**Kick-off: tracked tunnel exploration robot**

Our customer equips mine-rescue and tunnel-inspection teams. They need a tracked robot that goes in first, carries their instruments and keeps a radio link alive behind it. We expect to build 100 a year.

**Size and mass**
- Stowed: at most 850 mm wide, 1,050 mm long and 1,150 mm high. Sprung antennas count in the height but may lean out past the width.
- At most 240 kg ready for a mission, before extra cargo.

**Load**
- 68 kg of payload, mission equipment included, on M6 fixing points on a 50 mm grid.
- Four existing relay robots, each 254 x 229 x 102 mm and 2.7 kg. They drive off by themselves and survive a 600 mm drop.
- One guarded quadcopter, 530 mm across, with its feet on a 170 mm square. It takes off from the robot.

**Duty**
- 45 degree stairs with full payload, a 400 mm step, and 8 km/h on the level.
- Driving shocks of 5 g.
- It must stand on a 45 degree slope without power. A crew must be able to roll a dead robot away.
- Emergency stop by hand and by wireless.
- Ten hours at an average of 330 W and a nominal 43.2 V, from the teams' own packs: 14.4 V, 20.6 Ah, 62 x 112 x 127 mm, 1.4 kg.
- Two people change the battery on site with one hand tool.
- -32 to 60 °C, in rain, sand and snow.

**Making it**
We are a machining and sheet-metal shop. Dedicated tooling is acceptable only for pieces that recur several times in each robot. A few fitters do the assembly at benches.

## Design

**What the stairs ask**

The 45 degree stairs set nearly everything. The robot may weigh 240 kg with its equipment. I estimate that equipment at 26 kg, which leaves 42 kg of the payload to add, so I size for 282 kg. The pull along the slope is 282 x 9.81 x 0.707 = 1,956 N. At a belt pitch radius of 163 mm that is 160 N·m at each of two sprockets.

A track must also bridge several stair edges, yet the stowed robot may be only 1,050 mm long. One long pair of tracks can't do both. I choose short main tracks, 594 mm between wheel centres, and two tracked flippers that turn about the front sprocket axis. Laid forward, they make the robot about 1,430 mm long; folded back, they lie beside the main tracks. A second pair at the rear would help on steps, but one pair already weighs about 41 kg, and another would break the mass limit.

The second danger is tipping backwards. With 68 kg on a fixed low deck at the rear and the flippers forward, I estimate that the line of gravity passes only 30 mm inside the rear wheel's contact. So the deck rides on two 420 mm links that swing it over the front axle, with a pitch axis at their top that keeps it level for the first 125 of the links' 180 degrees. That raises the margin to about 240 mm. A fixed deck further forward would be simpler, but it would make descents worse.

**Running gear**

The flipper has the same wheel spacing and wheel sizes as the main track, so one belt serves all four places: 108 teeth at 19 mm pitch, EPDM on an endless aramid cord, 102 mm wide. Four belts, four sprockets and four idlers per robot justify moulds. The wheels are PA6-GF30, drafted from the middle plane. The sprocket's spokes carry the drive torque in bending, so they are 4.2 mm thick and nearly straight; the idler's are 3.5 mm and bowed. The fillets gather material where the spokes meet the ring, and sink marks may show there.

Forty small acetal wheels, turned and running on sealed bearings, carry the lower runs of the main belts and both runs of the flippers' belts. Each idler slides 20 mm inward to slacken its belt and 4 mm outward to tighten it.

**Five drives in a narrow body**

Each track has a 1.2 kW motor, a 10:1 planetary reducer and gears of 18 to 66 teeth, 36.7:1 in all. It gives 74 N·m rated and 185 N·m peak, against 160 for the slope and about 16 for rolling resistance. A steep climb is therefore short-time duty, watched by a thermistor in the winding. On the level, with a rolling resistance of a tenth of the weight, each side needs 23 N·m. The motor's rated 5,400 rpm gives 9.1 km/h. The 5 N·m spring-applied brake holds 5 x 36.7 = 183 N·m at the sprocket.

The flipper shaft passes through the hollow track hubs. In the worst lift, all the weight stands over the front axle. The flipper tips then carry half of 2,766 N, or 1,383 N, at 594 mm, which is 820 N·m. The drive gives 600 rated and 1,000 peak at 528:1. A landing on the flippers could exceed that and break teeth, so two cones in the large gear slip first: 2 x 0.11 x 17,800 N x 0.068 m / sin 12° = about 1,280 N·m. That friction is assumed, so the slip torque has to be measured before release. If one flipper takes it all, the shaft's 29.3 mm neck sees 259 MPa in shear, which calls for 42CrMo4, quenched and tempered to a shear yield of about 375 MPa. Fatigue at the neck's notch has to be worked out.

For the linkage I take deck and payload as 95 kg, centred 110 mm ahead of the pitch axis and 250 mm above it. Whatever the slope, the lever can't exceed 0.42 + 0.27 m. That gives 646 N·m, and the links add about 30. The drive is rated at 700 and peaks at 1,150. Deck pitch needs up to 932 N x 0.273 m = 254 N·m, a touch over its rated 250 but well under its 420 peak.

The links are bent 6061 tube, 55 x 25 mm with a 6 mm wall. At peak torque each bends with 575 N·m, about 68 MPa over its section modulus of 8,450 mm³. They are welded to the drum and the eyes, heat-treated back to T6 and then bored in line. Bolted joints would need thick ends in a space where the links stand only 140 mm apart. The welds still need a fatigue test. For 5 g shocks the lowered links lie on two acetal rests: about 7 kN on some 750 mm² of flat contact is 9 MPa, and the drum's welds and the linkage gear are spared most of that load.

**Body and deck**

Two milled 6061 housings hold the four chassis motors, their gears and bearing seats. A turned cross tube joins them, and 10 mm side plates close them. Castings would need tooling for two unlike housings. The driver boxes inside the track loops are deep covers of which only the flange needs accuracy. Castings would take two patterns here too, as the boxes are mirror images. So a strip of 3 mm 5052 is folded round into the wall, and welded to a flat lid and to a 6 mm milled flange, which is faced last. The welding adds labour, but the same three pieces serve both sides. The belly is a 6 mm skid plate with flush screws, 69 mm above the floor; the side plates hang lower, at 48 mm.

The deck is a ribbed, milled pan under an 8 mm plate with M6 threads on the 50 mm grid. A folded 5052 hood above it makes four bays for the relay robots and carries the quadcopter's platform. Servo latches hold the relay robots, and a turning lock grips the quadcopter's four feet. Each front relay robot can leave only after the one behind it. They drop about 525 mm from the lowered deck.

**Power and wires**

Ten hours at 330 W is 3,300 Wh. A pack holds 14.4 x 20.6 = 297 Wh, so eleven fall just short. Twelve give 3,560 Wh and divide evenly into three rows of four, at 43.2 V. They stand in one box behind the rear gate and connect through a blind-mate plug and a floating socket.

Power and data cross to the deck inside one link. Loose loops would catch on rock, so a capsule slip ring lies in each hollow axis and no wire twists. Either stop opens both sides of the contactor's coil. The drivers then brake into a resistor, and after 1.5 s at most the spring brakes close.

**Putting it together**

The housings close on the cross tube and the linkage drum. The pitch drive is built between the links, and the link harness is threaded while the shafts are still open. Side plates with hubs follow, then boards, floor, running gear, deck, battery and rack. Six thumb screws free a hatch over the power board's fuses and the track brakes' release levers.

**Check against the brief**

- Width: met, 767 of 850 mm over the flippers. The antennas lean out to about 880 mm, as allowed.
- Length: met, 889 mm over the belts and about 920 mm with the leads behind the console, of 1,050.
- Height: met, about 1,025 of 1,150 mm at the antenna tips.
- Mass: to be tested. I set 196 kg as the design weight, but my sum of the pieces comes to about 218 kg. Both are under 240.
- Payload: 68 kg lifted within the peaks of flippers (820 of 1,000 N·m), linkage (676 of 1,150) and deck pitch (254 of 420), but in their worst poses the flippers (820 against 600 N·m) and deck pitch (254 against 250) exceed their rated torque and can work only for a short time, which has to be worked out from their windings' heat.
- Fixing grid: missed with the mission equipment aboard. Rack and computer box cover all eleven M6 points, so other cargo must take their place. A question for the buyer: must the other 42 kg ride with them? That takes a gridded carrier between the rack and a raised quadcopter platform. It costs tipping margin, and the torques of linkage and deck pitch, already near or over their rating, have to be worked out again.
- Relay robots and quadcopter: they fit; release on a slope is to be tested.
- Stairs: torque not shown. 185 against 160 + 16 = 176 N·m leaves 5 % on a guessed rolling resistance, so the pull must be measured, and the gearing lowered if it falls short. Grip, balance and winding heat are to be tested.
- 400 mm step: to be tested.
- Speed: met, 9.1 against 8 km/h.
- 5 g shocks: to be tested.
- Holding on 45 degrees: missed. The brakes hold 183 against 160 N·m, but holding brakes usually get 1.5 times the load or more, so each track needs one of 8 N·m, for 8 x 36.7 = 293 N·m; only 6 mm separates the two now, so their room has to be worked out. Grip is to be tested.
- Rolling a dead robot: the track brakes have latching hand releases. Reaching them under a lowered deck is to be tested, and so is the push: about 280 N on the level, plus the gears' drag.
- Emergency stops: the one by hand is drawn, but on a slope it relies on the stronger brakes, and its stopping distance is to be tested. The wireless one has its receiver aboard, but its range underground is to be tested.
- Ten hours: met by calculation with new packs at room temperature, with 8 % in hand. Packs worn below 93 % of their capacity miss it, so the buyer must say how worn the teams' packs may be. Deep cold will eat that margin, so it is to be tested. At -32 °C it is missed: the packs must start warm, in insulation that fits the 9 mm free on each side of the box and comes off again for the heat. The hours left have to be worked out, and a second warm box must supply the rest.
- Temperature, rain, sand and snow: to be tested. Many seams rely on sealant.
- Battery change: to be tested. Four M5 screws free the gate, and the 24 kg box slides out, but a lowered deck leaves only about 55 mm above the box for the hand that reaches its handle, and 18 mm over the handle's bar. The box needs a pull on its back, which isn't drawn yet.
- Tooling: met. Moulds serve only belts, sprockets and idlers, four of each in every robot.
- Assembly by a few fitters: the hours per robot, at 100 a year, and the lifting gear at the benches have to be worked out.

**Open points**

Not yet in the model that follows:
- Stronger track brakes: hold up its release.
- Battery kept warm: holds up its release.
- Pull on the back of the battery box: holds up its release.
- Cargo along with the rack: holds up its release until the buyer waives it, or the carrier is drawn and linkage and deck pitch are shown to lift it.

design.py (build123d, millimetres) builds the pieces and their assembly, and ends with product, the parts list, where each made piece names the folder of its shop programs. Its other words: bodies: what moves as one, the first standing still; joins: how the copies of a body hold; joints: a tree, each at 0 in the pose drawn; couples: gears, screws, belts and cables; rolls: how it runs on the floor; order: each copy with the way it comes from, and how far; show: about six seconds of the product at work; along: threaded on before the wire is fixed; carries: the load of its use; yearly: how many are made in a year; spec: the ratings, loads, sizes and flows of such a product; drives: what moves each axis; tools: tool points with their payload; harnesses: wires and cables with their ends, holds and runs, cut to length; tolerances: datums, sizes and fits that matter, by piece. Part 1 of 5:

FILE: design.py
"""Tracked carrier robot for tunnel exploration: two main tracks, two flippers, a deck on a powered linkage, a relay rack."""
import math
from collections import defaultdict
from contextlib import contextmanager
from functools import cache

from build123d import *


def polar(radius, angle, centre=(0, 0)):
    return (centre[0] + radius * math.cos(math.radians(angle)), centre[1] + radius * math.sin(math.radians(angle)))


def circle_of(count, diameter, start=0, centre=(0, 0)):
    return [polar(diameter / 2, start + 360 * k / count, centre) for k in range(count)]


def grid(xs, ys, centre=(0, 0)):
    return [(centre[0] + x, centre[1] + y) for x in xs for y in ys]


def row_of(count, a, b):
    """Evenly spaced from a, and one space short of b."""
    return [(a[0] + (b[0] - a[0]) * k / count, a[1] + (b[1] - a[1]) * k / count) for k in range(count)]


def both(*values):
    return [s * v for v in values for s in (-1, 1)]


# ---------------------------------------------------------------- sizes
# Running gear and drives are drawn from the side: x forward and y up from their axis, z outward from the robot's middle.

# Tracks
AXLE_HEIGHT, IDLER_DROP, WHEELBASE = 175, 53, 591.5
IDLER_AT = (-WHEELBASE, -IDLER_DROP)
FLIPPER_LENGTH = math.hypot(WHEELBASE, IDLER_DROP)
FLIPPER_DIP = math.degrees(math.atan2(IDLER_DROP, WHEELBASE))
MAIN_MID, FLIPPER_MID, BELT_WIDTH = 219.5, 330, 102
BELT_PITCH, BELT_TEETH, SPROCKET_TEETH, TEETH_PER_CLEAT, CLEAT_LENGTHS = 19, 108, 54, 3, (98, 80)
PITCH_R = BELT_PITCH * SPROCKET_TEETH / (2 * math.pi)
BACK_R, LAND_R, TOOTH_R, GUIDE_R = 167, 160, 154, 146  # the belt's layers, where it lies round the sprocket
CORD_THICKNESS, CORD_WIDTH, WINDING_NOSE = 1.2, 96, 1.5
SPROCKET_HALF, IDLER_HALF = 28, 35
WHEEL_WALL, RIM_WALL, SPOKE_WALL, WHEEL_DRAFT, SPOKES, SPOKE_BOW = 4, 3.4, 3.5, 0.35, 18, 9
WHEEL_FILLET, SPOKE_FILLET, GROOVE_WALL = 1.6, 1.8, 3  # inside corners are rounded with half a wall
SPROCKET_WALL, SPROCKET_BOW = 4.2, 3  # the sprocket's spokes and hub ring carry the drive's torque: thicker and less bowed
WEB_RELIEF = 0.5  # the web's fillet is sunk, so that it clears the flanges and leaves no lump behind the spokes
SPROCKET_BORE, SPROCKET_BOLTS = 76, circle_of(6, 92)
IDLER_BORE, IDLER_BOLTS = 52, circle_of(6, 65)
SLACKEN, TIGHTEN, DRAW_LINE, LOCK_NUT = 20, 4, 4.5, 6  # an idler's travel in and out, its draw screw's depth, its nut's thickness
ROLLER_D, ROLLER_PITCH, ROLLER_SPAN, ROLLER_SEAT = 40, 45, 83, 32
ROLLER_R = TOOTH_R - ROLLER_D / 2
BOGIES = [(-150 - ROLLER_PITCH * k, -ROLLER_R) for k in range(8)]
RAIL_SCREWS, RAIL_TOP, RAIL_HEEL = [(x - ROLLER_PITCH / 2, -118) for x, _ in BOGIES[:-1]], -104, -98

# Flippers
INNER_PLATE, OUTER_PLATE, FLIPPER_FACE = (279, 289), (372, 380), 383.5
TIP_PAD, ROOT_PAD = 294, 359.5  # the arm is thicker at its tip, and the outer plate at its root
FLIPPER_ROLLERS = [polar(160 + ROLLER_PITCH * k, 180 + s * FLIPPER_DIP, polar(ROLLER_R, s * (90 + FLIPPER_DIP))) for s in (-1, 1) for k in range(6)]
SLOT_AT, SLOT = (-293, 0), (200, 72)
CORE_SCREWS = grid(both(45), both(50), SLOT_AT)
STAR_SCREWS, STAR_SEAT, STAR_RIB = circle_of(8, 88), 377, 8
ROOT_DOWELS = circle_of(4, 80, 22.5)  # they carry the flipper's torque
NEEDLE_SEAT, HUB_NOSE, DOG_WIDTH, DOG_LENGTH = 208, 228, 24, 10
WIDE_RINGS = {"NKIB5907": (0, 30), "NA4907": (-0.5, 21)}  # inner rings that stand out of their bearings: start and width
NEEDLE_RING = (NEEDLE_SEAT + WIDE_RINGS["NA4907"][0], NEEDLE_SEAT + sum(WIDE_RINGS["NA4907"]))
SNAP_RING, HUB_BORE = (33.9, 38.5, 1.5), 39  # groove, outside and thickness of the WR 35 ring, which passes through the hollow hub
FLIPPER_BEARINGS = {"61809": 242, "61910": 316}
# Splined shaft ends: where the pilot ends, and where the spline starts and ends. The hob runs out in the neck between them
FLIPPER_END, PIVOT_END, TRUNNION_END, NECK_RADIUS = (280, 292, 320), (126, 138, 156), (73, 61, 40), 2.2
SPLINE_MODULE, END_SPLINE, PIVOT_SPLINE, TRUNNION_SPLINE, SPLINE_PLAY = 1, 32, 46, 38, 0.06
COLLAR_MODULE, COLLAR_SPLINE = 1.5, 26  # under the clutch hub
# Overload clutch: a disc spring presses two cones into the flipper gear. 17.8 kN and a friction of 0.11 let it slip at 1,300 N m
CLUTCH_D, CLUTCH_ANGLE, CLUTCH_RIDGE, CLUTCH_BOSS, CLUTCH_CLIP, CLUTCH_PINS = 134, 12, (119, 120), 55, 130, circle_of(8, 90)
DISC_SPRING, SPRING_FREE, SPRING_FITTED, PIN_SEAT = (112, 57, 4), 7.2, 4.8, 6

# Chassis
HOUSING_IN, POCKET_FLOOR, TRACK_SEAT, TRACK_FLOOR, PLATE_IN, PLATE_OUT = 95, 109, 121, 129, 157, 167
HOUSING_R, HOUSING_REAR, HOUSING_TOP, CHASSIS_REAR = 100, -280, 106, -645
PIVOT = (24, 120)
TUBE_D, TUBE_END, TUBE_SCREWS, TUBE_SEATS = 80, 97, circle_of(6, 68), {-1: 77, 1: 70}
LOCATING_RING_END = TUBE_SEATS[1] + WIDE_RINGS["NKIB5907"][1]
MODULE, IDLE_TEETH, GEAR_TEETH, PITCH_MODULE, BACKLASH = 2.5, 34, 66, 2, 0.15
TRACK_TEETH, LIFT_TEETH, END_WASHER = 18, 20, 4
# Module, teeth, width, spline teeth and end washer of each pinion; the spline has half the pinion's module
PINIONS = {"Track": (MODULE, TRACK_TEETH, 24, 16, 26), "Lift": (MODULE, LIFT_TEETH, 24, 22, 32), "Pitch": (PITCH_MODULE, LIFT_TEETH, 21, 22, 26)}
SLOW_GEAR, TRACK_GEAR, PITCH_GEAR, PITCH_GEAR_HUB = (111, 135), (137, 155), (59, 79), (45, 83)
TRACK_LINE, FLIPPER_LINE, LINK_LINE = 185, 208, 215  # where each pinion lies, seen from its gear
PIVOT_SEATS, LINK_GEAR_HUB = {-1: (97, POCKET_FLOOR), 1: (98, 114)}, (116, 151)
CENTRES = MODULE * (LIFT_TEETH + GEAR_TEETH) / 2
IDLE_GEAR_AT = polar(MODULE * (GEAR_TEETH + IDLE_TEETH) / 2, TRACK_LINE)
TRACK_MOTOR_AT = polar(MODULE * (TRACK_TEETH + IDLE_TEETH) / 2, TRACK_LINE, IDLE_GEAR_AT)
FLIPPER_MOTOR_AT, LINK_MOTOR_AT = polar(CENTRES, FLIPPER_LINE), polar(CENTRES, LINK_LINE, PIVOT)
PITCH_MOTOR_AT = (-PITCH_MODULE * (LIFT_TEETH + GEAR_TEETH) / 2, 0)
BRAKE_LENGTH, ENCODER_R = 20, 31
SUN_SEAT, SUN_PRESS, SHAFT_FLAT = 12, 0.02, 3.5  # the sun pinion on the motor's 8 mm shaft: length, interference, and the flat from the axis
# Diameter, reducer length, motor length, nose length and shaft length of the three sizes of drive
DRIVE_SIZES = {"Track": (100, 42, 56, 8, 34), "Lift": (90, 88, 66, 14, 40), "Pitch": (72, 58, 46, 8, 31)}
# Nose, shaft, screw size, screw count and screw circle on the face of each reducer
REDUCER_FACES = {"Track": (36, 25, 6, 6, 56), "Lift": (54, 35, 8, 5, 72), "Pitch": (36, 28, 6, 6, 56)}
BRAKE_BODY = {"Track": 94, "Lift": 62, "Pitch": 48}
HOUSING_SCREWS = ([polar(94, a, PIVOT) for a in range(-10, 170, 22)] + [polar(94, a) for a in (15, -35, -85)]
                  + [(-135, -93), (-215, -93), (-270, -90), (-270, 15), (-274, 94), (-170, 100)])
HOUSING_DOWELS = [polar(94, -10), (-270, -40)]
CARRIER_PILOT, CARRIER_SCREWS = 96, circle_of(6, 112)
CABLE_WINDOW, CABLE_PORT, CHANNEL_FLOOR = (-266, -135, 46, 94), (-266, -212, 42, 74), 133
TOP_SCREWS, FLOOR_SCREWS, BULKHEAD_SCREWS, SHEET_LINE = (-250, -130), (-255, -195, -135), (-70, 30), 120
# The floor is a skid plate; its nose rises round the flipper motor onto a flat of the cross tube
SKID, TUBE_FLAT, NOSE_SCREWS, NOSE_LAP = 6, 39, both(20, 60), 12
NOSE_RADIUS = HOUSING_R + FLIPPER_MOTOR_AT[1]
NOSE_SLOPE = FLIPPER_LINE - 180 + math.degrees(math.asin((NOSE_RADIUS - TUBE_FLAT) / CENTRES))
# Service hatch over the power board and the track brakes' levers
HATCH_AT, HATCH, HATCH_OPENING, GASKET, GASKET_FITTED = (0, -204), (186, 140), (156, 108), 2, 1.6
HATCH_SCREWS = grid((-70, 0, 70), both(62), HATCH_AT)
CROSSBAR, CROSSBAR_SCREWS = (CHASSIS_REAR + 5, -590, -HOUSING_R, -88), grid((-628, -602), (-94,))
CROSSBAR_FLOOR_SCREWS = grid((-120, 0, 120), (-615,))
GATE, GATE_SCREWS = (-95, 60), grid(both(162), (-84, 50))
BOX_OUTLINE = [(-190, -97), (-190, 106), (-476, 55), (-476, -97)]
BOX_CORNERS = [(-197, -90), (-197, 97), (-469, 49), (-469, -90)]
BOX_SCREWS = [q for a, b, count in zip(BOX_CORNERS, BOX_CORNERS[1:] + BOX_CORNERS[:1], (7, 9, 5, 9)) for q in row_of(count, a, b)]
BOX_LAYERS = {"Box flange": (0, 6), "Box wall": (6, 92), "Box lid": (92, 95)}  # the driver box, from the side plate's face outward
REST_AT, REST_HALF = -200, 17
REST_SCREWS = grid(both(9), (HOUSING_TOP + 10,), (REST_AT, 0))
SLIDE_X, SLIDE_Y, SLIDE_LENGTH, SLIDE_SCREWS = 141, -440, 296, both(120)

# Boards
DRIVER_BOARD, POWER_BOARD, CONTROL_BOARD, BOARD_THICKNESS, SPREADER = (110, 90), (126, 98), (130, 80), 1.6, 7
DRIVERS_AT = grid((-272, -392), (-30,))
THERMAL_PAD, PAD_GAP = (-8, 36, -24, 24), 1.2
POWER_BOARD_AT, CONTACTOR_AT, SOCKET_AT, CONTROL_BOARD_AT = (-29, 54), (70, 70), (0, -18), (0, 310)
RESISTOR_AT, RESISTOR, RESISTOR_SCREWS = (0, -66), (156, 60, 25), grid(both(85), (0,))
BUS_VOLTS, TRACK_AMPS, LIFT_AMPS, PITCH_AMPS, DECK_AMPS, MOST_AMPS = 43.2, 33, 13.2, 8.2, 7, 75  # drawn at rated power, losses included
PHASE_AMPS, RUN_AMPS, CHOPPER_AMPS = {"Track": 28, "Lift": 11.5, "Pitch": 7}, 0.55, 27  # rms at rated torque; one driver's logic and brake; the braking resistor
# Each plug: its place and angle on the board, and its nets from pin 1 on
CAN, PHASES = ["CAN_H", "CAN_L", "GND"], {"J2": "PHASE_U", "J6": "PHASE_V", "J7": "PHASE_W"}
DRIVE_BUS, BRIDGE_ROWS = CAN + ["RUN"], (16, 0, -16)
DRIVER_PLUGS = {"J1": ((35, 32.9, 180), ["GND", "VM"]), "J3": ((-37, 32.5), DRIVE_BUS),
                "J4": ((-5.5, 32.5), ["+5V", "GND", "ENC_A", "ENC_B", "HALL_U", "HALL_V", "HALL_W", "WINDING", "GND", "BRAKE", "BRAKE_FEED"]),
                "J5": ((-25, 32.5), ["+5V", "GND", "JOINT_A", "JOINT_B", "GND"]), **{ref: ((48, y), [net]) for (ref, net), y in zip(PHASES.items(), BRIDGE_ROWS)}}
OUTLET_X = (-8, 10, 28, 46)
MAXI_FUSES, BLADE_FUSES, CHOPPER_FUSE = grid(OUTLET_X[::3], (33.2,)), grid(OUTLET_X[1:3], (29,)), (40, -25)
POWER_PLUGS = {"J1": ((-24, 35), ["VM"]), "J2": ((-24, 9), ["GND"]), "J3": ((-39, -3), ["VBAT"]), "J12": ((-39, 11), ["VBAT"]),
               **{f"J{4 + k}": ((x, 7, 90), ["GND", f"VM_{k + 1}"]) for k, x in enumerate(OUTLET_X)},
               "J8": ((41, -12.5), ["VAUX", "GND", "CAN_H", "RUN", "STOP", "VM_PITCH", "GND", "CAN_L", "GND", "STOP_RETURN"]),
               "J9": ((-3, -12.5), DRIVE_BUS * 2), "J10": ((18, -12.5), DRIVE_BUS * 2), "J11": ((-54, -2), ["STOP", "COIL"]),
               "J13": ((30, -40), ["V_DUMP"]), "J14": ((14, -40), ["DUMP"]), "J15": ((-8, -26), CAN)}
CONTROL_PLUGS = {"J1": ((10, -30), ["VAUX", "CAN_H", "STOP", "GND", "CAN_L", "STOP_RETURN"]), "J2": ((-3, -30), CAN),
                 "J3": ((-40, -30), ["V_SOCKETS"] * 4 + ["PAYLOAD_H"] * 4 + ["GND"] * 4 + ["PAYLOAD_L"] * 4),
                 "J4": ((37, -30), ["CHARGE", "POWER_ON", "V_STOP", "RETURN_MID", "DISPLAY", "+5V", "+12V", "+12V", None,
                                    "GND", "GND", "STOP_MID", "GND", "GND", None, "GREEN", "BLUE", None]),
                 "J5": ((-16.5, -30), ["V_STOP", "RETURN_MID", "STOP_MID", "+12V", "GND", "STOP_RETURN", "STOP", "INFRARED"]),
                 "J6": ((-24, 30, 180), ["V_COMPUTER", "V_COMPUTER", "PAYLOAD_H", "+12V", "+12V", "GND", "GND", "PAYLOAD_L", "HEAD", "HEAD"]),
                 "J7": ((22, 30, 180), ["SERVO_1", "SERVO_2", "SERVO_3"] + ["+12V"] * 5 + ["SERVO_4", "SERVO_5", None] + ["GND"] * 5)}

# Battery box: x across, y forward, z up from the axle
BATTERY_HALF, BATTERY_Y, BATTERY_Z, LID_SKIRT = 146, (CHASSIS_REAR, -286), (-88, 93), 22
PACK, PACK_SOCKET = (62, 112, 127), (0, -28)  # BB-2590 pack, and the place of its round six-pin socket
# Each pack stands in a pocket of its own, between the spacer, the crates' walls and dividers, and the box's ends
POCKET, SPACER_HALF, CRATE_WALL, CRATE_DIVIDER, CRATE_Z, PLUG_FLANGE = (62.5, 112.3), 9, 5, 2, (-83, 17), 6
BATTERY_ROOM = (BATTERY_Y[0] + 10, BATTERY_Y[1] - 8)
WALL_X = [SPACER_HALF + k * (POCKET[0] + CRATE_WALL) - CRATE_WALL / 2 for k in (1, 2)]
PACK_X = sorted(both(*(x - (POCKET[0] + CRATE_WALL) / 2 for x in WALL_X)))
ROW_PITCH = POCKET[1] + CRATE_DIVIDER
PACK_Y = [sum(BATTERY_ROOM) / 2 + k * ROW_PITCH for k in (-1, 0, 1)]
PLUG_PINS, PLUG_PIN_HOLE = circle_of(6, 10, 60), 1.8
BATTERY_SIDE_SCREWS, LID_SCREWS, SKIRT_SCREWS = (-60, -5, 50), both(40, 120), grid(range(-615, -314, 60), (BATTERY_Z[1] - 14,))
FRONT_PINS, REAR_PINS, PIN_HOLE = grid(both(48), (-20,)), grid(both(134), (44,)), 9.5  # screw heads that hold the box down between bulkhead and gate
CONTACT_BOARD, CONTACT_Y, VENT_AT = (272, 290), -488, (-72, -385)
# On the contact board: the plus and minus studs, its screws, the main fuse, and the foam pads that reach through it to the packs
CONTACT_STUDS, CONTACT_SCREWS = {"J13": (0, -133), "J14": (0, 122)}, grid((0,), (-105, 92))
MONITOR_PLUG = ((-20, 138), CAN)
FUSE_Y, FUSE_SCREWS = -25, grid((0,), both(30))
TOP_PADS, TOP_PAD = grid(both(WALL_X[0]), [y + 28 - CONTACT_Y for y in PACK_Y]), (80, 40, 60)

# Linkage
LINK_LENGTH, LINK_ANGLE, LINK_FOOT, LINK_HEAD = 420, 164, 70, 130
LINK_WALL, LINK_CRANK, LINK_BEND = 6, (105, 295), 100
LINK_SECTION, DRUM_COLLAR, EYE_D = (25, 55), 94, 112
DRUM_FLAT, DRUM_BORE, EYE_FLAT, EYE_BORE, EYE = 31, 50.05, 43, 48, (104, 150)
DRUM_RING, DRUM_SCREWS, CAP_SCREWS, CAP_BORE, WELD_LAND = 40, 12, circle_of(8, 78, 22.5), 36, 7.5
DRUM_KEY, DRUM_KEY_Z, DRUM_KEY_FLOOR, DRUM_KEYWAY = (14, 9, 110), -30, 19.5, 28.8  # DIN 6885
PITCH_AT = polar(LINK_LENGTH, LINK_ANGLE, PIVOT)
# A capsule slip ring lies in each hollow axis: diameter and length of its body, flange and rotor stub
SLIP_BODY, SLIP_FLANGE, SLIP_STUB, SLIP_SCREWS = (22, 57), (44, 2.5), (10, 9), circle_of(3, 35, 90)
BRIDGE, BRIDGE_POSTS, PIVOT_BORE, TRUNNION_BORE = 3, circle_of(2, 82), 30, 25
SLIP_ANGLES = {"linkage": 170, "deck pitch": 135}

# Deck: x across, y forward and z up from the pitch axis
DECK_HALF, DECK_Y, PAN_BOTTOM, PAN_FLOOR, PAN_TOP, DECK_TOP = 245, (-245, 465), 73, 77, 97, 105
SIDE_TABS, SIDE_TAB, REBATE = (-145, 108, 361), 56, (12, 7)
TAB_HOLES = [q for y in SIDE_TABS for q in grid(both(20), (86,), (y, 0))]
CHEEK_OUT, GEAR_CHEEK_IN, CHEEK_IN, CHEEK_LINE = 102, 56, 80, 91
TUB = [(-140, PAN_BOTTOM), (-140, -42), (-100, -82), (100, -82), (140, -42), (140, PAN_BOTTOM)]
TUB_SCREWS = [((s * 140, v), (s, 0)) for s in (-1, 1) for v in (-20, 45)] + [((u, -82), (0, -1)) for u in both(75)]
CHEEK_SCREWS = (-120, -55, 55, 120)
MOTOR_PLATE_SCREWS = [(-132, 20), (-132, -35), (-88, 65), (-55, -74)]
MOTOR_PLATE_DOWELS = [(-72, 65), (-72, -74)]  # in line with the tooth force, which they carry; they also set the centre distance
MODULE_HALF, MODULE_Y, MODULE_BOTTOM = 212, (200, 435), -3
MODULE_WRAP = [(MODULE_Y[0], PAN_BOTTOM), (MODULE_Y[0], MODULE_BOTTOM), (MODULE_Y[1], MODULE_BOTTOM), (MODULE_Y[1], PAN_BOTTOM)]
MODULE_MID = sum(MODULE_Y) / 2
MODULE_SCREWS = both(72)
REAR_MODULE, REAR_MODULE_Y = (-170, 170, -33, PAN_BOTTOM), (-240, -190)
REAR_MODULE_SCREWS, REAR_PLATE_SCREWS = grid(both(60, 116), (-210,)), grid((-162, -80, 80, 162), (-26,)) + grid(both(162), (22,))
REAR_POD_AT, FRONT_POD_AT, POD_SCREWS = (18, -4), (140, 38), grid(both(24), both(13))
REAR_SOCKET_AT, REAR_LAMP_AT = (-138, 7), (-35, -8)
DECK_SCREWS = grid(both(236), range(-230, 451, 136)) + grid((-118, 0, 118), (-236, 456))
PADS, PAD, PAD_SCREWS = grid(both(162), (-178, 40)) + [(0, -55), (0, 345)], (120, 84), grid(both(17, 52), both(35)) + grid(both(52), (0,))
HARD_POINTS = grid(both(100), (-100, 150, 250, 400)) + grid((0,), (-200, 100, 200))
CONSOLE, CONSOLE_Y, PANEL_Z = (-248, 248, 33, 113), (-297, DECK_Y[0]), 68
CONSOLE_SCREWS, PANEL_SCREWS = grid(both(80, 200), (86,)), grid(both(48, 145, 242), (39, 107))
LEFT_SOCKETS, RIGHT_FITTINGS, DISPLAY_AT, POWER_BUTTON_X, STOP_BUTTON_X = (-210, -164, -118, -72), (143, 178, 213), (16, 74), 62, 100

# Rack
RACK_Y, RACK_HALF, EAVE, ROOF, SHOULDER = (-285, 270), 250, 210, 259, 31
RIDGE = RACK_HALF - (ROOF - EAVE) / math.tan(math.radians(SHOULDER))
ROOF_TOP, RACK_SCREWS, DIVIDER_SCREWS = ROOF + 3, TAB_HOLES[:4], (-150, 40, 230)
CASE_HALF, CASE_Y, CASE_TOP = 190, (272, 452), 215
RELAY_X, RELAY_HALF, RELAY_GAUGE, RUNNER_TOP = 126, 114, 87, DECK_TOP + 8
RUNNER_X, RUNNER_SCREWS = both(RELAY_X - RELAY_GAUGE, RELAY_X + RELAY_GAUGE), (-118, 110, 240)
# Each relay robot stands between two rubber buffers, on its latch and on the latch or wall ahead
LATCH_X, LATCH_Z, LATCH_SWING, LATCH_LENGTH, BLADE, BLADE_PLAY = 143, ROOF_TOP + 15, 70, 105, 5, 0.4
BUFFER, BUFFER_PLAY, KEEPER_D = 15, 0.5, 18
BAY_HALF = RELAY_HALF + BUFFER_PLAY + BUFFER
RELAY_Y = (CASE_Y[0] - 3 * BAY_HALF - BLADE, CASE_Y[0] - BAY_HALF)
LATCH_Y, WALL_BUFFERS = [y - BAY_HALF for y in RELAY_Y], grid(both(LATCH_X), (LATCH_Z - LATCH_LENGTH,))
KEEPERS = grid(both(LATCH_X), [y - BLADE / 2 + off for y in LATCH_Y for off in both((BLADE + KEEPER_D) / 2 + BLADE_PLAY)])
BRACKET_SCREWS = grid((0, 36), (50,))
POSTS, PLATFORM_Z, DRONE_Y = grid(both(155), (-180,)) + grid(both(77), (85,)), 352, -50
CRADLES, FOOT_R = grid(both(85), both(85), (0, DRONE_Y)), math.hypot(85, 85)
LOCK_Z, LOCK_SWING = PLATFORM_Z + 18, 20
RADIO_Y, RADIO_SCREWS = -232, grid(both(45), both(44), (0, -232))
# Side and y of each antenna, and the thick one's lean from upright
LONG_ANTENNAS, THICK_ANTENNA, SHORT_ANTENNAS, ANTENNA_X = [(-1, -230), (1, -130)], (-1, -130, 18), [(-1, -50), (1, -50)], 222
CASE_SCREWS, CASE_TOP_SCREWS = grid(both(212), (290, 410)), both(60, 160)
LIDAR_Y, COMPUTER_AT, SWITCH_AT, ROOF_GROMMET_Y = 380, (-125, 362), (125, 362), 305
MOUNT_HEIGHT, STOP_PLUG = 4.5, 32
# Place and bore of each cable's way through the deck grommet
GROMMET_WAYS = {"computer": ((-8, -8), 5.5), "roof": ((8, -8), 7), "rear": ((-8, 8), 3.5), "front": ((8, 8), 3.5)}

PITCHES = {3: 0.5, 4: 0.7, 5: 0.8, 6: 1, 8: 1.25, 10: 1.5}
CLEARANCE = {3: 3.4, 4: 4.5, 5: 5.5, 6: 6.6, 8: 9, 10: 11}
SEAT, THIN_SEAT, JOURNAL, SLIDING = -0.02, -0.01, 0.01, -0.03  # a bearing's seat (N7; K7 for thin rings), its journal (k5), and a sliding shaft (f6)
EDGE_BREAK = 0.3  # on cut edges that a hand meets
HEAD = {3: 5.5, 4: 7, 5: 8.5, 6: 10, 8: 13, 10: 16}
X, Y, Z = Vector(1, 0, 0), Vector(0, 1, 0), Vector(0, 0, 1)
CUT = Mode.SUBTRACT


# ---------------------------------------------------------------- sketches
def rect(x0, x1, y0, y1, radius=0):
    with BuildSketch() as s:
        with Locations(((x0 + x1) / 2, (y0 + y1) / 2)):
            Rectangle(abs(x1 - x0), abs(y1 - y0))
        if radius:
            fillet(s.vertices(), radius)
    return s.sketch


def rects(points, width, height, radius=0):
    one = rect(-width / 2, width / 2, -height / 2, height / 2, radius)
    with BuildSketch() as s:
        with Locations(points):
            add(one)
    return s.sketch


def discs(diameter, points=((0, 0),)):
    with BuildSketch() as s:
        with Locations(*points):
            Circle(diameter / 2)
    return s.sketch


def oval(length, width, centre=(0, 0), angle=0):
    with BuildSketch() as s:
        with Locations(centre):
            SlotOverall(length, width, rotation=angle)
    return s.sketch


def outline(corners, radius=0):
    """A polygon with round corners; a third number gives a corner a radius of its own."""
    if sum(a[0] * b[1] - a[1] * b[0] for a, b in zip(corners, corners[1:] + corners[:1])) < 0:
        corners = corners[::-1]
    with BuildSketch() as s:
        Polygon(*[c[:2] for c in corners], align=None)
        for x, y, *own in corners:
            if r := (own[0] if own else radius):
                fillet(s.vertices().sort_by_distance((x, y, 0))[0], r)
    return s.sketch


def lobes(a, ra, b, rb):
    """Two circles and their common tangents."""
    way = math.degrees(math.atan2(b[1] - a[1], b[0] - a[0]))
    off = math.degrees(math.acos((ra - rb) / math.dist(a, b)))
    with BuildSketch() as s:
        with BuildLine():
            first = ThreePointArc(polar(ra, way + off, a), polar(ra, way + 180, a), polar(ra, way - off, a))
            second = ThreePointArc(polar(rb, way - off, b), polar(rb, way, b), polar(rb, way + off, b))
            Line(first @ 1, second @ 0)
            Line(second @ 1, first @ 0)
        make_face()
    return s.sketch


def involute(module, teeth, backlash=BACKLASH, addendum=1.0, dedendum=1.25):
    """A 20 degree spur gear or spline, with a tooth on +x."""
    pitch = module * teeth / 2
    base, tip, root = pitch * math.cos(math.radians(20)), pitch + addendum * module, pitch - dedendum * module
    roll = lambda r: math.tan(math.acos(base / r)) - math.acos(base / r)
    half = lambda r: math.degrees((math.pi * module / 2 - backlash) / (2 * pitch) + roll(pitch) - roll(max(r, base)))
    low = max(base, root)
    flank = (low, low + 0.45 * (tip - low), tip)
    with BuildSketch() as s:
        with BuildLine():
            edges = []
            for k in range(teeth):
                a, step = 360 * k / teeth, 360 / teeth
                for side in (-1, 1):
                    edges.append(Edge.make_three_point_arc(*[polar(r, a + side * half(r)) for r in flank]))
                    if root < low:
                        edges.append(Edge.make_line(polar(root, a + side * half(low)), polar(low, a + side * half(low))))
                edges.append(Edge.make_three_point_arc(polar(tip, a - half(tip)), polar(tip, a), polar(tip, a + half(tip))))
                edges.append(Edge.make_line(polar(root, a + half(low)), polar(root, a + step - half(low))))
            add(edges)
        make_face()
    return s.sketch


def spline_bore(teeth, module=SPLINE_MODULE):
    """The hub's teeth are stubbed, to clear the root fillets that the hob leaves on the shaft."""
    return involute(module, teeth, backlash=0, addendum=1.1, dedendum=0.5)


def strip(inside, thickness, radius):
    """The section of a bent sheet that lies to the right of the line `inside`; radius is that of its inner bends."""
    points = [Vector(*p) for p in inside]
    ways = [(b - a).normalized() for a, b in zip(points, points[1:])]
    near, far = [], []
    for k, p in enumerate(points):
        a, b = ways[max(k - 1, 0)], ways[min(k, len(ways) - 1)]
        q = p + (a + b).cross(Z) * (thickness / (1 + a.dot(b)))
        left = a.cross(b).Z
        near.append((p.X, p.Y, 0 if a is b else radius + thickness * (left < 0)))
        far.append((q.X, q.Y, 0 if a is b else radius + thickness * (left > 0)))
    return outline(near + far[::-1])


# ---------------------------------------------------------------- features
def slab(sketch, z0, z1, mode=Mode.ADD):
    extrude(Plane.XY.offset(z0) * sketch, z1 - z0, dir=Z, mode=mode)


def slab_x(sketch, x0, x1, mode=Mode.ADD):
    """The sketch lies in (y, z)."""
    extrude(Plane.YZ.offset(x0) * sketch, x1 - x0, dir=X, mode=mode)


def slab_y(sketch, y0, y1, mode=Mode.ADD):
    """The sketch lies in (x, z)."""
    extrude(Plane.XZ.offset(-y0) * sketch, y1 - y0, dir=Y, mode=mode)


def turned(*rows, mode=Mode.ADD):
    """A body round z through the corners (diameter, z), (diameter, z, chamfer) or (diameter, z, "R", radius)."""
    corners, points = [Vector(row[0] / 2, row[1]) for row in rows], []
    for k, (row, p) in enumerate(zip(rows, corners)):
        ends = [p + (q - p).normalized() * row[2] for q in (corners[k - 1], corners[(k + 1) % len(rows)])] if len(row) == 3 else [p]
        points += [(q.X, q.Y, *row[3:]) for q in ends]
    return revolve(Plane.XZ * outline(points), Axis.Z, mode=mode)


def neck(module, teeth, z0, z1):
    """The corners of the round-bottomed recess beside a spline."""
    return [(module * (teeth - 2.5) - 0.2, z, "R", NECK_RADIUS) for z in (z0, z1)]


def sleeve(bore, outside, z0, z1, edge=0):
    edge = (edge,) if edge else ()
    turned((bore, z0, *edge), (outside, z0, *edge), (outside, z1, *edge), (bore, z1, *edge))


def rod(diameter, start, end):
    way = Vector(end) - Vector(start)
    extrude(Plane(start, z_dir=way) * discs(diameter), way.length, dir=way.normalized())


def facing(way, points):
    """Mouths of holes, or seats of screws, on a face that looks along `way`."""
    return [Location(Plane(Vector(p), z_dir=way)) for p in points]


def top(points, z):
    return facing(Z, [(*p, z) for p in points])


def under(points, z):
    return facing(-Z, [(*p, z) for p in points])


def fore(points, y):
    return facing(Y, [(x, y, z) for x, z in points])


def aft(points, y):
    return facing(-Y, [(x, y, z) for x, z in points])


def sink(mouths, *rows):
    """Cuts a hole of the steps (diameter, depth) at each mouth."""
    rows = [(0, rows[0][1]), *rows] + ([(0, rows[-1][1])] if rows[-1][0] else [])
    cutter = turned(*[(d, -depth) for d, depth in rows], mode=Mode.PRIVATE)
    with Locations(mouths):
        add(cutter, mode=CUT)


def drilled(mouths, diameter, depth):
    sink(mouths, (diameter, 0), (diameter, depth))


def bored(mouths, diameter, depth):
    """A seat with a lead-in."""
    sink(mouths, (diameter + 1, 0), (diameter, 0.5), (diameter, depth))


def reamed(mouths, diameter, depth):
    """A blind pin hole, with the drill's room under the reamer."""
    core = diameter - 0.2
    sink(mouths, (diameter, 0), (diameter, depth), (core, depth), (core, depth + 1), (0, depth + 1 + 0.3 * core))


def tapped(mouths, size, depth):
    """A blind thread; a thread right through is drilled() at its major diameter."""
    core, deep = round(size - PITCHES[size] + 0.01, 1), depth + 2 * PITCHES[size]
    sink(mouths, (size, 0), (size, depth), (core, depth), (core, deep), (0, deep + 0.3 * core))


def cleared(mouths, size, depth):
    drilled(mouths, CLEARANCE[size], depth)


def counterbored(mouths, size, depth, seat):
    sink(mouths, (HEAD[size] + 1, 0), (HEAD[size] + 1, seat), (CLEARANCE[size], seat), (CLEARANCE[size], depth))


def countersunk(mouths, size, depth):
    sink(mouths, (2.24 * size, 0), (CLEARANCE[size], (2.24 * size - CLEARANCE[size]) / 2), (CLEARANCE[size], depth))


def break_edges(sheet, thickness, size):
    """Chamfers a sheet's outline and openings on both sides; size 0 leaves the blank as cut."""
    if size:
        normals = defaultdict(list)
        for face in sheet.faces():
            for edge in face.edges():
                normals[edge].append(face.normal_at(edge @ 0.5))
        chamfer([edge for edge, pair in normals.items() if abs(pair[0].dot(pair[-1])) < 0.1 and abs(edge.length - thickness) > 0.01], size)


def handed(side):
    """Left-hand pieces are the mirror images of what was drawn."""
    if side < 0:
        mirror(about=Plane.XZ, mode=Mode.REPLACE)


def board_holes(size, centre=(0, 0)):
    return grid(both(size[0] / 2 - 5), both(size[1] / 2 - 5), centre)


# ---------------------------------------------------------------- tracks and wheels
def on_belt(length):
    """The place so far along the belt's pitch line from under the sprocket, with +x outward."""
    small, wrap = PITCH_R - IDLER_DROP, 180 + 2 * FLIPPER_DIP
    front, rear = PITCH_R * math.radians(wrap), small * math.radians(360 - wrap)
    if length < front:
        angle = math.degrees(length / PITCH_R) - 90
        return Location(polar(PITCH_R, angle), angle)
    if length < front + WHEELBASE:
        return Location(polar(length - front, wrap, polar(PITCH_R, wrap - 90)), wrap - 90)
    if length < front + WHEELBASE + rear:
        angle = wrap - 90 + math.degrees((length - front - WHEELBASE) / small)
        return Location(polar(small, angle, IDLER_AT), angle)
    return Location((length - front - rear - 2 * WHEELBASE, -PITCH_R), -90)


def loop(r):
    return lobes((0, 0), r, IDLER_AT, r - IDLER_DROP)


def make_belt_cord():
    with BuildPart() as p:  # lies on the pitch line and takes the pull
        with BuildSketch(Plane.XY.offset(-CORD_WIDTH / 2)):
            add(loop(PITCH_R + CORD_THICKNESS / 2))
            add(loop(PITCH_R - CORD_THICKNESS / 2), mode=CUT)
        extrude(amount=CORD_WIDTH)
    return p.part


def make_belt():
    cord = make_belt_cord()
    rib = lambda r0, w0, r1, w1: outline([(r0 - PITCH_R, -w0 / 2), (r1 - PITCH_R, -w1 / 2), (r1 - PITCH_R, w1 / 2), (r0 - PITCH_R, w0 / 2)])
    tooth = rib(TOOTH_R, 9, LAND_R + 1, 13)
    with BuildPart() as cleat:  # its ends slope down to the belt's edges
        extrude(rib(BACK_R - 1, 10, AXLE_HEIGHT, 7), BELT_WIDTH / 2, both=True)
        slab_y(rib(BACK_R - 1, CLEAT_LENGTHS[0], AXLE_HEIGHT, CLEAT_LENGTHS[1]), -6, 6, Mode.INTERSECT)
    nose = rib(LAND_R - 1, WINDING_NOSE + 1, PITCH_R, WINDING_NOSE)
    with BuildSketch() as noses:  # grooves left by the ribs of the mould's drum, on which the cord lies taut
        with Locations([on_belt(BELT_PITCH * (k + 0.5)) for k in range(BELT_TEETH)]):
            add(nose)
        add(loop(PITCH_R - CORD_THICKNESS / 2), mode=Mode.INTERSECT)
    with BuildPart() as p:
        with BuildSketch():
            add(loop(BACK_R))
            add(loop(LAND_R), mode=CUT)
            with Locations([on_belt(BELT_PITCH * k) for k in range(BELT_TEETH)]):
                add(tooth)
            add(noses.sketch, mode=CUT)
        extrude(amount=BELT_WIDTH / 2, both=True)
        with Locations([on_belt(BELT_PITCH * k) for k in range(0, BELT_TEETH, TEETH_PER_CLEAT)]):
            add(cleat.part)
        with BuildSketch():  # guide rib
            add(loop(PITCH_R))
            add(loop(GUIDE_R), mode=CUT)
        extrude(amount=5, both=True)
        add(cord, mode=CUT)
    return p.part


def guide_groove(rim_r):
    """The corners of the groove in which the belt's guide rib runs."""
    rim = 2 * rim_r
    return [(rim + 20, 8), (rim - 18, 5.5, "R", WHEEL_FILLET), (rim - 18, -5.5, "R", WHEEL_FILLET), (rim + 20, -8)]


def spoked_wheel(h, rim_r, ring_r, bore, bolts, bolt, teeth=0, ring_wall=RIM_WALL, spoke_wall=SPOKE_WALL, spoke_bow=SPOKE_BOW):
    """Hub ring, web, curved spokes and a grooved rim, all drafted from the middle plane; h is half the width."""
    w, d, web, ledge, rim, ring = RIM_WALL, WHEEL_DRAFT, WHEEL_WALL / 2, 6 + RIM_WALL, 2 * rim_r, 2 * ring_r
    bow = Edge.make_three_point_arc(polar(ring_r + ring_wall / 2, 0), polar((ring_r + rim_r) / 2, spoke_bow), polar(rim_r - w / 2, 2))

    def tooth_section(less):
        foot = rim_r - less - 0.15
        return symmetric([(rim_r - 2, 5, 0), (foot, 5, 0), (foot, 2.8 - less, WHEEL_FILLET), (LAND_R - 0.02 - less, 2 - less, 0)])

    with BuildPart() as rooms:  # between ring and rim, from the middle plane to past the wheel's face
        far, thin = 1.1 * h, 1.1 * d
        turned((ring + 2 * ring_wall, 0), (ring + 2 * (ring_wall - thin), far), (rim - 2 * (w - thin), far), (rim - 2 * w, ledge),
               (rim - 24, ledge - 1, "R", WHEEL_FILLET + GROOVE_WALL), (rim - 24.4, 0))
        section = outline([(s * (spoke_wall / 2 - less), s * z) for s in (-1, 1) for less, z in ((thin, -far), (0, 0), (thin, far))])
        root = Plane(bow @ 0, x_dir=bow @ 0 - bow.arc_center, z_dir=bow % 0)
        spoke = revolve(root * section, Axis(bow.arc_center, -Z), math.degrees(bow.length / bow.radius), mode=Mode.PRIVATE)
        with PolarLocations(0, SPOKES):
            add(spoke, mode=CUT)
    with BuildPart() as window:  # its round edges are the fillets at both ends of the spokes, and along the groove's wall
        add(rooms.solids().sort_by(Axis.Y)[-1])
        fillet(window.edges().filter_by_position(Axis.Z, ledge + 1, h), SPOKE_FILLET)
        fillet(window.edges().filter_by_position(Axis.Z, ledge - 0.01, ledge + 0.01), WHEEL_FILLET)
        mirror(about=Plane.XY)
    with BuildPart() as p:
        half = [(rim - 2 * d, h), (ring + 2 * d, h), (ring, web - WEB_RELIEF, "R", WHEEL_FILLET), (ring - 3.6, web - WEB_RELIEF), (ring - 7, web), (bore + 0.1, web)]
        turned((rim, 0), *half, (bore, 0), *[(across, -z, *r) for across, z, *r in half[::-1]])
        if teeth:
            tooth = loft([Pos(Z=-h) * tooth_section(d), tooth_section(0), Pos(Z=h) * tooth_section(d)], ruled=True, mode=Mode.PRIVATE)
            with PolarLocations(0, teeth):
                add(tooth)
        turned(*guide_groove(rim_r), mode=CUT)
        sink(top(bolts, web), (CLEARANCE[bolt] + 0.1, 0), (CLEARANCE[bolt], web), (CLEARANCE[bolt] + 0.1, 2 * web))
        with PolarLocations(0, SPOKES):
            add(window.part, mode=CUT)
    return p.part


def make_sprocket():
    return spoked_wheel(SPROCKET_HALF, TOOTH_R - 0.5, 57, SPROCKET_BORE, SPROCKET_BOLTS, 8, SPROCKET_TEETH,
                        ring_wall=SPROCKET_WALL, spoke_wall=SPROCKET_WALL, spoke_bow=SPROCKET_BOW)


def make_idler_wheel():
    return spoked_wheel(IDLER_HALF, TOOTH_R - IDLER_DROP, 40, IDLER_BORE, IDLER_BOLTS, 5)


def make_sprocket_ring():
    with BuildPart() as p:
        sleeve(SPROCKET_BORE, 108, 0, 6, 0.5)
        cleared(top(SPROCKET_BOLTS, 6), 8, 6)
    return p.part


def make_idler_hub():
    seat = 42 + SEAT
    with BuildPart() as p:  # seats for two 6004 bearings
        turned((seat, -30, 0.5), (54, -30, 1), (54, -12), (78, -12, 1), (78, -2, 0.5), (IDLER_BORE - 0.3, -2), (IDLER_BORE - 0.3, 30, 1), (seat, 30, 0.5),
               (seat, 18), (37, 18), (37, -18), (seat, -18))
        drilled(top(IDLER_BOLTS, -2), 5, 10)
    return p.part


def make_idler_cap():
    with BuildPart() as p:
        turned((IDLER_BORE, 2, 0.5), (78, 2, 0.5), (78, 32, 1), (52, 32), (52, 36), (40, 36), (40, 39, 1), (0, 39), (0, 36), (32, 36), (32, 31), (IDLER_BORE, 31))
        counterbored(top(IDLER_BOLTS, 32), 5, 30, 14)
    return p.part


def tension_slot(centre, width=20.2):
    return oval(width + SLACKEN + TIGHTEN, width, (centre[0] + (SLACKEN - TIGHTEN) / 2, centre[1]))


# From the wheel's middle to its plate, and the plate's thickness under the nut
STUBS = {"Idler axle": (MAIN_MID - PLATE_OUT, PLATE_OUT - PLATE_IN), "Tip axle": (FLIPPER_MID - TIP_PAD, TIP_PAD - INNER_PLATE[0] - LOCK_NUT)}


def idler_axle(reach, wall):
    """Stub axle, z = 0 in the wheel's middle. Its tail slides in the plate's slot and takes a KM4 nut (M20 x 1)."""
    journal, back = 20 + JOURNAL, -reach - wall
    with BuildPart() as p:
        turned((0, back - LOCK_NUT), (20, back - LOCK_NUT, 0.8), (20, back), (18, back), (18, back + 1.5), (20, back + 1.5), (20, -reach),
               (50, -reach, 0.5), (50, -31, 1), (26, -31), (26, -30), (journal, -30), (journal, 30), (19, 30), (19, 31.3), (journal, 31.3), (journal, 34, 0.5), (0, 34))
        drilled(facing(-X, [(-10, 0, -reach - DRAW_LINE)]), 5, 20)  # for the draw screw that tensions the belt
    return p.part


def make_idler_axle():
    return idler_axle(*STUBS["Idler axle"])


def make_tip_axle():
    return idler_axle(*STUBS["Tip axle"])


def make_bogie_wheel():
    h, seat = ROLLER_SPAN / 2 - 0.5, 27.92
    end = [(23, 7), (ROLLER_D, 7), (ROLLER_D, h, 1.5), (seat, h, 0.5), (seat, ROLLER_SEAT), (24, ROLLER_SEAT), (24, ROLLER_SEAT - 1), (16, ROLLER_SEAT - 1)]
    with BuildPart() as p:  # seats for two sealed 6001 bearings
        turned(*end, *[(d, -z, *c) for d, z, *c in end[::-1]])
    return p.part


def make_bogie_axle():
    h, journal = ROLLER_SPAN / 2, 12 + JOURNAL
    end = [(14, ROLLER_SEAT), (journal, ROLLER_SEAT), (journal, h, 0.3), (0, h)]
    with BuildPart() as p:
        turned(*end, *[(d, -z, *c) for d, z, *c in end[::-1]])
        tapped(top([(0, 0)], h) + under([(0, 0)], -h), 6, 12)
    return p.part


def bogie_rail(side):
    inner, outer = MAIN_MID - ROLLER_SPAN / 2, MAIN_MID + ROLLER_SPAN / 2
    with BuildPart() as p:
        slab(rect(BOGIES[-1][0] - 15, BOGIES[0][0] + 15, -ROLLER_R - 10, RAIL_HEEL, 5), PLATE_OUT, inner)
        slab(rect(BOGIES[-1][0] - 15, BOGIES[0][0] + 15, -ROLLER_R - 10, RAIL_TOP, 5), inner, outer + 8)
        slab(rect(-500, -100, -150, RAIL_TOP - 7), inner, outer, CUT)
        with BuildSketch(Plane.XY.offset(outer + 6)):  # scallops over the wheels
            add(discs(ROLLER_D - 4, BOGIES))
            add(rect(-500, -100, -150, -ROLLER_R + 6))
        extrude(amount=2, mode=CUT)
        drilled(top(BOGIES, outer + 6), 6.5, 110)
        drilled(under(RAIL_SCREWS, PLATE_OUT), 8, inner - PLATE_OUT)
        handed(side)
    return p.part


def make_right_bogie_rail():
    return bogie_rail(1)


def make_left_bogie_rail():
    return bogie_rail(-1)


# ---------------------------------------------------------------- flippers
def core_section():
    with BuildSketch() as s:
        add(oval(SLOT[0] + 12, SLOT[1] + 12, SLOT_AT))
        for x in {x for x, y in CORE_SCREWS}:
            add(oval(2 * CORE_SCREWS[1][1] + 16, 16, (x, 0), 90))
        fillet([v for v in s.vertices() if abs(abs(v.Y) - SLOT[1] / 2 - 6) < 0.01 and abs(v.X - SLOT_AT[0]) < 60], 7)
    return s.sketch


def symmetric(half):
    return outline(half + [(x, -y, r) for x, y, r in half[::-1]])


def make_flipper_plate():
    z0, z1 = OUTER_PLATE
    edge = symmetric([(102, 38, 50), (22, 118, 60), (-128, 104, 12), (-152, 133, 12), (-410, 110, 12), (-438, 78, 12), (-478, 72, 12)])
    field = symmetric([(99, 37, 47), (21, 115, 57), (-135, 100, 12), (-152, 118, 6), (-414, 94, 8), (-434, 75, 12), (-475, 69, 9)])
    with BuildSketch() as raised:  # its edge is scalloped round the roller screws
        add(field)
        add(discs(18, FLIPPER_ROLLERS), mode=CUT)
        add(oval(SLOT[0] + 8, SLOT[1] + 8, SLOT_AT), mode=CUT)
        fillet([v for v in raised.vertices() if any(math.dist((v.X, v.Y), q) < 9.01 for q in FLIPPER_ROLLERS)], 4)
    with BuildSketch() as dish:  # a rib runs on from each point of the star; those toward the tip are long
        add(symmetric([(84, 30, 40), (18, 94, 45), (-116, 80, 25), (-140, 0, 150)]))
        with PolarLocations(117, len(STAR_SCREWS)):
            SlotOverall(120, STAR_RIB, mode=CUT)
        across_rib = lambda v: min(abs(v.X * y - v.Y * x) for x, y in circle_of(len(STAR_SCREWS), 2))
        fillet([v for v in dish.vertices() if math.hypot(v.X, v.Y) > 70 and abs(across_rib(v) - STAR_RIB / 2) < 0.01], 7)
    with BuildPart() as p:
        slab(edge, z0, z1)
        slab(raised.sketch, z1, FLIPPER_FACE)
        fillet(p.edges().group_by(Axis.Z)[-1], 3)
        slab(symmetric([(68, 72, 66), (-130, 88, 60), (-270, 60, 60), (-402, 60, 52)]), ROOT_PAD, z0)  # takes the side loads to the axle
        slab(dish.sketch, STAR_SEAT, FLIPPER_FACE, CUT)
        slab(oval(*SLOT, SLOT_AT), ROOT_PAD, z1, CUT)
        bored(under([(0, 0)], ROOT_PAD), 45, z1 - ROOT_PAD)
        reamed(under(ROOT_DOWELS, ROOT_PAD), 10, 11)
        cleared(top(FLIPPER_ROLLERS + STAR_SCREWS, z1), 6, z1 - ROOT_PAD)
        countersunk(top(CORE_SCREWS, FLIPPER_FACE), 6, FLIPPER_FACE - ROOT_PAD)
    return p.part


def make_flipper_arm():
    z0, z1 = INNER_PLATE
    tip, nose = (-FLIPPER_LENGTH, 0), -FLIPPER_LENGTH - 42
    with BuildPart() as p:
        slab(symmetric([(-176, 40, 30), (-146, 134, 12), (-410, 110, 12), (-445, 68, 20), (nose, 44, 36)]), z0, TIP_PAD)
        slab(symmetric([(-100, 150, 0), (-480, 150, 0), (-403, 50, 20)]), z1, TIP_PAD, CUT)
        slab(oval(*SLOT, SLOT_AT), z0, z1, CUT)
        slab(oval(SLOT[0] + 12, SLOT[1] + 12, SLOT_AT), z0, z0 + 2, CUT)
        slab(tension_slot(tip), z0, TIP_PAD, CUT)
        slab(tension_slot(tip, 40), z0, z0 + LOCK_NUT, CUT)  # the nut lies flush, clear of the main belt
        countersunk(under(FLIPPER_ROLLERS + CORE_SCREWS, z0), 6, z1 - z0)
        cleared(facing(-X, [(nose, 0, TIP_PAD - DRAW_LINE)]), 5, 34)
    return p.part


def make_flipper_core():
    z0, z1 = INNER_PLATE[1], ROOT_PAD
    with BuildPart() as p:
        slab(core_section(), z0, z1)
        slab(oval(*SLOT, SLOT_AT), z0, z1, CUT)
        tapped(top(CORE_SCREWS, z1) + under(CORE_SCREWS, z0), 6, 13)
    return p.part


def make_flipper_star():
    with BuildPart() as p:
        slab(outline([(*polar(80 if k % 2 == 0 else 29, 22.5 * k), 6.5 if k % 2 == 0 else 5) for k in range(16)]), 0, 3)
        drilled(top([(0, 0)], 3), 36, 3)
        cleared(top(STAR_SCREWS, 3), 6, 3)
    return p.part


def make_flipper_axle():
    small, large = 45 + JOURNAL, 50 + JOURNAL
    (near, far), (_, spline, end) = FLIPPER_BEARINGS.values(), FLIPPER_END
    mouth, floor = NEEDLE_RING[1] + 0.05, end - 0.05
    with BuildPart() as p:  # its long pilot bore takes the flipper's bending, its spline only the torque
        turned((35, mouth, 0.5), (small, mouth, 0.5), (small, near - 2.15), (42.5, near - 2.15), (42.5, near), (small, near), (small, near + 8), (48, near + 8, 0.5),
               (48, far), (large, far, 0.5), (large, far + 12), (56, far + 12), (56, ROOT_PAD - 10, 2), (102, ROOT_PAD - 10, 1), (102, ROOT_PAD, 0.5),
               (44.95, ROOT_PAD), (44.95, STAR_SEAT - 0.5, 0.5), (36, STAR_SEAT - 0.5, 0.5), (36, floor), (30, floor), (30, spline), (35, spline))
        slab(spline_bore(END_SPLINE), spline, floor, CUT)
        drilled(top(STAR_SCREWS, ROOT_PAD), 6, 10)
        drilled(top(ROOT_DOWELS, ROOT_PAD), 10, 10)
    return p.part


def dog_cross(width):
    with BuildSketch() as s:
        Rectangle(100, width)
        Rectangle(width, 100)
    return s.sketch

def make_flipper_hub():
    small, large, barrel = 58 + THIN_SEAT, 72 + THIN_SEAT, SPROCKET_BORE - 0.3
    (near, far), web, tips = FLIPPER_BEARINGS.values(), FLIPPER_MID - WHEEL_WALL / 2, HUB_NOSE + 1
    with BuildPart() as p:  # its four dogs lie in the slots of the drive hub
        turned((small, tips, 0.5), (barrel, tips, 0.5), (barrel, web - 16), (108, web - 16, 0.5), (108, web, 0.5), (barrel, web),
               (barrel, 338, 0.5), (large, 338, 0.5), (large, far), (65, far), (65, near + 12), (55.5, near + 12), (55.5, near + 7), (small, near + 7))
        with BuildSketch(Plane.XY.offset(tips)):
            Circle(45)
            add(dog_cross(DOG_WIDTH - 0.1), mode=CUT)
        extrude(amount=DOG_LENGTH, mode=CUT)
        drilled(top(SPROCKET_BOLTS, web), 8, 16)
    return p.part


def make_flipper_shaft():
    body, left, right = 35 + SLIDING, 40 + JOURNAL, 35 + JOURNAL
    tip, collar = SPLINE_MODULE * (END_SPLINE + 2), COLLAR_MODULE * (COLLAR_SPLINE + 2)
    (g0, g1), (pilot, spline, end), clip = SLOW_GEAR, FLIPPER_END, NEEDLE_RING[0]
    stub = [(body, clip - 1.6), (SNAP_RING[0], clip - 1.6), (SNAP_RING[0], clip), (body, clip),
            (body, pilot, 0.5), *neck(SPLINE_MODULE, END_SPLINE, pilot, spline), (tip, spline), (tip, end), (0, end)]
    with BuildPart() as p:  # stepped, so that each bearing is pressed over its own journal only
        turned(*[(d, -z, *c) for d, z, *c in stub[::-1]], (body, -g1 - 1.6), (33, -g1 - 1.6), (33, -g1), (collar, -g1), (collar, -g0),
               *neck(COLLAR_MODULE, COLLAR_SPLINE, -g0, -TUBE_END - 2), (left, -TUBE_END - 2), (left, -TUBE_SEATS[-1]), (39.6, 1 - TUBE_SEATS[-1]), (39.6, TUBE_SEATS[1], 0.3),
               (right, TUBE_SEATS[1]), (right, LOCATING_RING_END), (body, LOCATING_RING_END + 1), (body, 117), (33, 117), (33, 118.6), (body, 118.6), *stub)
        splined(COLLAR_MODULE, COLLAR_SPLINE, -g1, -g0)
        for span in ((-end, -spline), (spline, end)):
            splined(SPLINE_MODULE, END_SPLINE, *span)
        tapped(top([(0, 0)], end) + under([(0, 0)], -end), 10, 20)
    return p.part


# ---------------------------------------------------------------- gears and hubs
def hobbed(module, teeth, z0, z1, backlash=BACKLASH):
    with BuildSketch() as gaps:
        Circle(module * (teeth + 4) / 2)
        add(involute(module, teeth, backlash, addendum=1.05), mode=CUT)
    slab(gaps.sketch, z0, z1, CUT)


def splined(module, teeth, z0, z1):
    """The hob runs on through the round of the neck."""
    hobbed(module, teeth, z0 - NECK_RADIUS, z1 + NECK_RADIUS, SPLINE_PLAY)


def gear_blank(module, teeth, bore, z0, z1, *more):
    tip = module * (teeth + 2)
    turned(*(more or [(bore, z1, 0.5), (bore, z0, 0.5)]), (tip, z0), (tip, z1))
    hobbed(module, teeth, z0, z1)


def pinion(size):
    """Splined on the reducer's shaft, and held by a sunk end washer."""
    module, teeth, width, spline, washer = PINIONS[size]
    bore, recess = module / 2 * (spline - 2), washer + 1
    with BuildPart() as p:
        gear_blank(module, teeth, bore, 0, width, (recess, width), (recess, width - END_WASHER), (bore, width - END_WASHER), (bore, 0))
        slab(spline_bore(spline, module / 2), 0, width, CUT)
    return p.part


def make_pinion():
    return pinion("Track")


def make_lift_pinion():
    return pinion("Lift")


def make_pitch_pinion():
    return pinion("Pitch")


def make_intermediate_gear():
    with BuildPart() as p:  # seat for two 6002 bearings
        gear_blank(MODULE, IDLE_TEETH, 32 + SEAT, *TRACK_GEAR)
    return p.part


def make_gear_pin():
    journal = 15 + JOURNAL
    with BuildPart() as p:
        turned((0, 115), (12.03, 115, 0.5), (12.03, TRACK_FLOOR), (20, TRACK_FLOOR), (20, TRACK_GEAR[0]), (journal, TRACK_GEAR[0]), (journal, PLATE_IN - 0.3),
               (11.96, PLATE_IN - 0.3), (11.96, PLATE_OUT - 1, 1), (0, PLATE_OUT - 1))
    return p.part


HUB_END, HUB_SHIM, HUB_CIRCLE, HUB_PIN = 150, 0.5, circle_of(12, 49), (5, 20)
HUB_PINS, HUB_SCREWS = HUB_CIRCLE[::3], HUB_CIRCLE[1::3] + HUB_CIRCLE[2::3]  # the pins carry the torque, the screws only clamp


def make_track_gear():
    z0, z1 = TRACK_GEAR
    with BuildPart() as p:
        gear_blank(MODULE, GEAR_TEETH, HUB_BORE, z0, z1, (67, z1), (67, PLATE_IN), (60.04, PLATE_IN, 0.5), (60.04, HUB_END), (HUB_BORE, HUB_END), (HUB_BORE, 144), (62, 144), (62, z0))
        cleared(top(HUB_SCREWS, HUB_END), 6, 6)
        drilled(top(HUB_PINS, HUB_END), HUB_PIN[0], 6)
        drilled(top(circle_of(8, 112), z1), 32, z1 - z0)
    return p.part


def cone_at(z, stock=0):
    """A corner on the clutch's two cones, which widen from the ridge in the gear's bore."""
    return CLUTCH_D - stock + 2 * max(CLUTCH_RIDGE[0] - z, z - CLUTCH_RIDGE[1]) * math.tan(math.radians(CLUTCH_ANGLE)), z


def make_flipper_gear(stock=0):
    z0, z1 = SLOW_GEAR
    with BuildPart() as p:  # a ring, centred and driven by the two cones; stock is left on them for grinding
        gear_blank(MODULE, GEAR_TEETH, CLUTCH_D, z0, z1, *[cone_at(z, stock) for z in (z1, *CLUTCH_RIDGE[::-1], z0)])
    return p.part


def make_clutch_hub():
    (z0, z1), face, bore, boss = SLOW_GEAR, CLUTCH_RIDGE[0], COLLAR_MODULE * (COLLAR_SPLINE - 2), CLUTCH_BOSS
    with BuildPart() as p:
        turned((bore, z0), (cone_at(z0 + 1)[0], z0), cone_at(z0 + 1), cone_at(face), (boss, face), (boss, CLUTCH_CLIP - 0.15), (boss - 3, CLUTCH_CLIP - 0.15),
               (boss - 3, CLUTCH_CLIP + 2), (boss, CLUTCH_CLIP + 2), (boss, z1, 0.5), (bore, z1))
        slab(spline_bore(COLLAR_SPLINE, COLLAR_MODULE), z0, z1, CUT)
        sink(top(CLUTCH_PINS, face), (8, 0), (8, PIN_SEAT), (7.8, PIN_SEAT), (7.8, face - z0))  # each pin lies between this step and the spring
    return p.part


def make_clutch_cone():
    z0, z1, seat, bore, recess = CLUTCH_RIDGE[1], SLOW_GEAR[1] - 1, CLUTCH_CLIP - SPRING_FITTED, CLUTCH_BOSS + 0.2, DISC_SPRING[0] + 1
    with BuildPart() as p:  # slides on the hub's boss and pins; its recess centres the spring
        turned((bore, z0, 0.5), cone_at(z0), cone_at(z1 - 1), (cone_at(z1 - 1)[0], z1), (recess, z1, 0.5), (recess, seat), (bore, seat))
        drilled(top(CLUTCH_PINS, seat), 8.2, seat - z0)
    return p.part


def make_linkage_gear():
    (z0, z1), (h0, h1), spline, bore = SLOW_GEAR, LINK_GEAR_HUB, PIVOT_END[1], SPLINE_MODULE * (PIVOT_SPLINE - 2)
    with BuildPart() as p:  # dished over the bearing's boss; its pilot bore lies under the teeth
        gear_blank(MODULE, GEAR_TEETH, bore, z0, z1, (64, z1, 1), (64, h1, 1), (bore, h1), (bore, spline), (50, spline), (50, h0, 0.5), (98, h0), (98, z0, 0.5))
        slab(spline_bore(PIVOT_SPLINE), spline, h1, CUT)
        drilled(top(circle_of(12, 122), z1), 20, z1 - z0)
    return p.part


def make_pitch_gear():
    (z0, z1), (h0, h1), spline, bore = PITCH_GEAR, PITCH_GEAR_HUB, TRUNNION_END[1], SPLINE_MODULE * (TRUNNION_SPLINE - 2)
    with BuildPart() as p:
        gear_blank(PITCH_MODULE, GEAR_TEETH, bore, z0, z1, (47, z1), (47, h1), (40, h1, 0.5), (40, spline), (bore, spline), (bore, h0), (60, h0, 1), (60, z0))
        slab(spline_bore(TRUNNION_SPLINE), h0, spline, CUT)
        drilled(top(circle_of(8, 90, 22.5), z1), 22, z1 - z0)
    return p.part
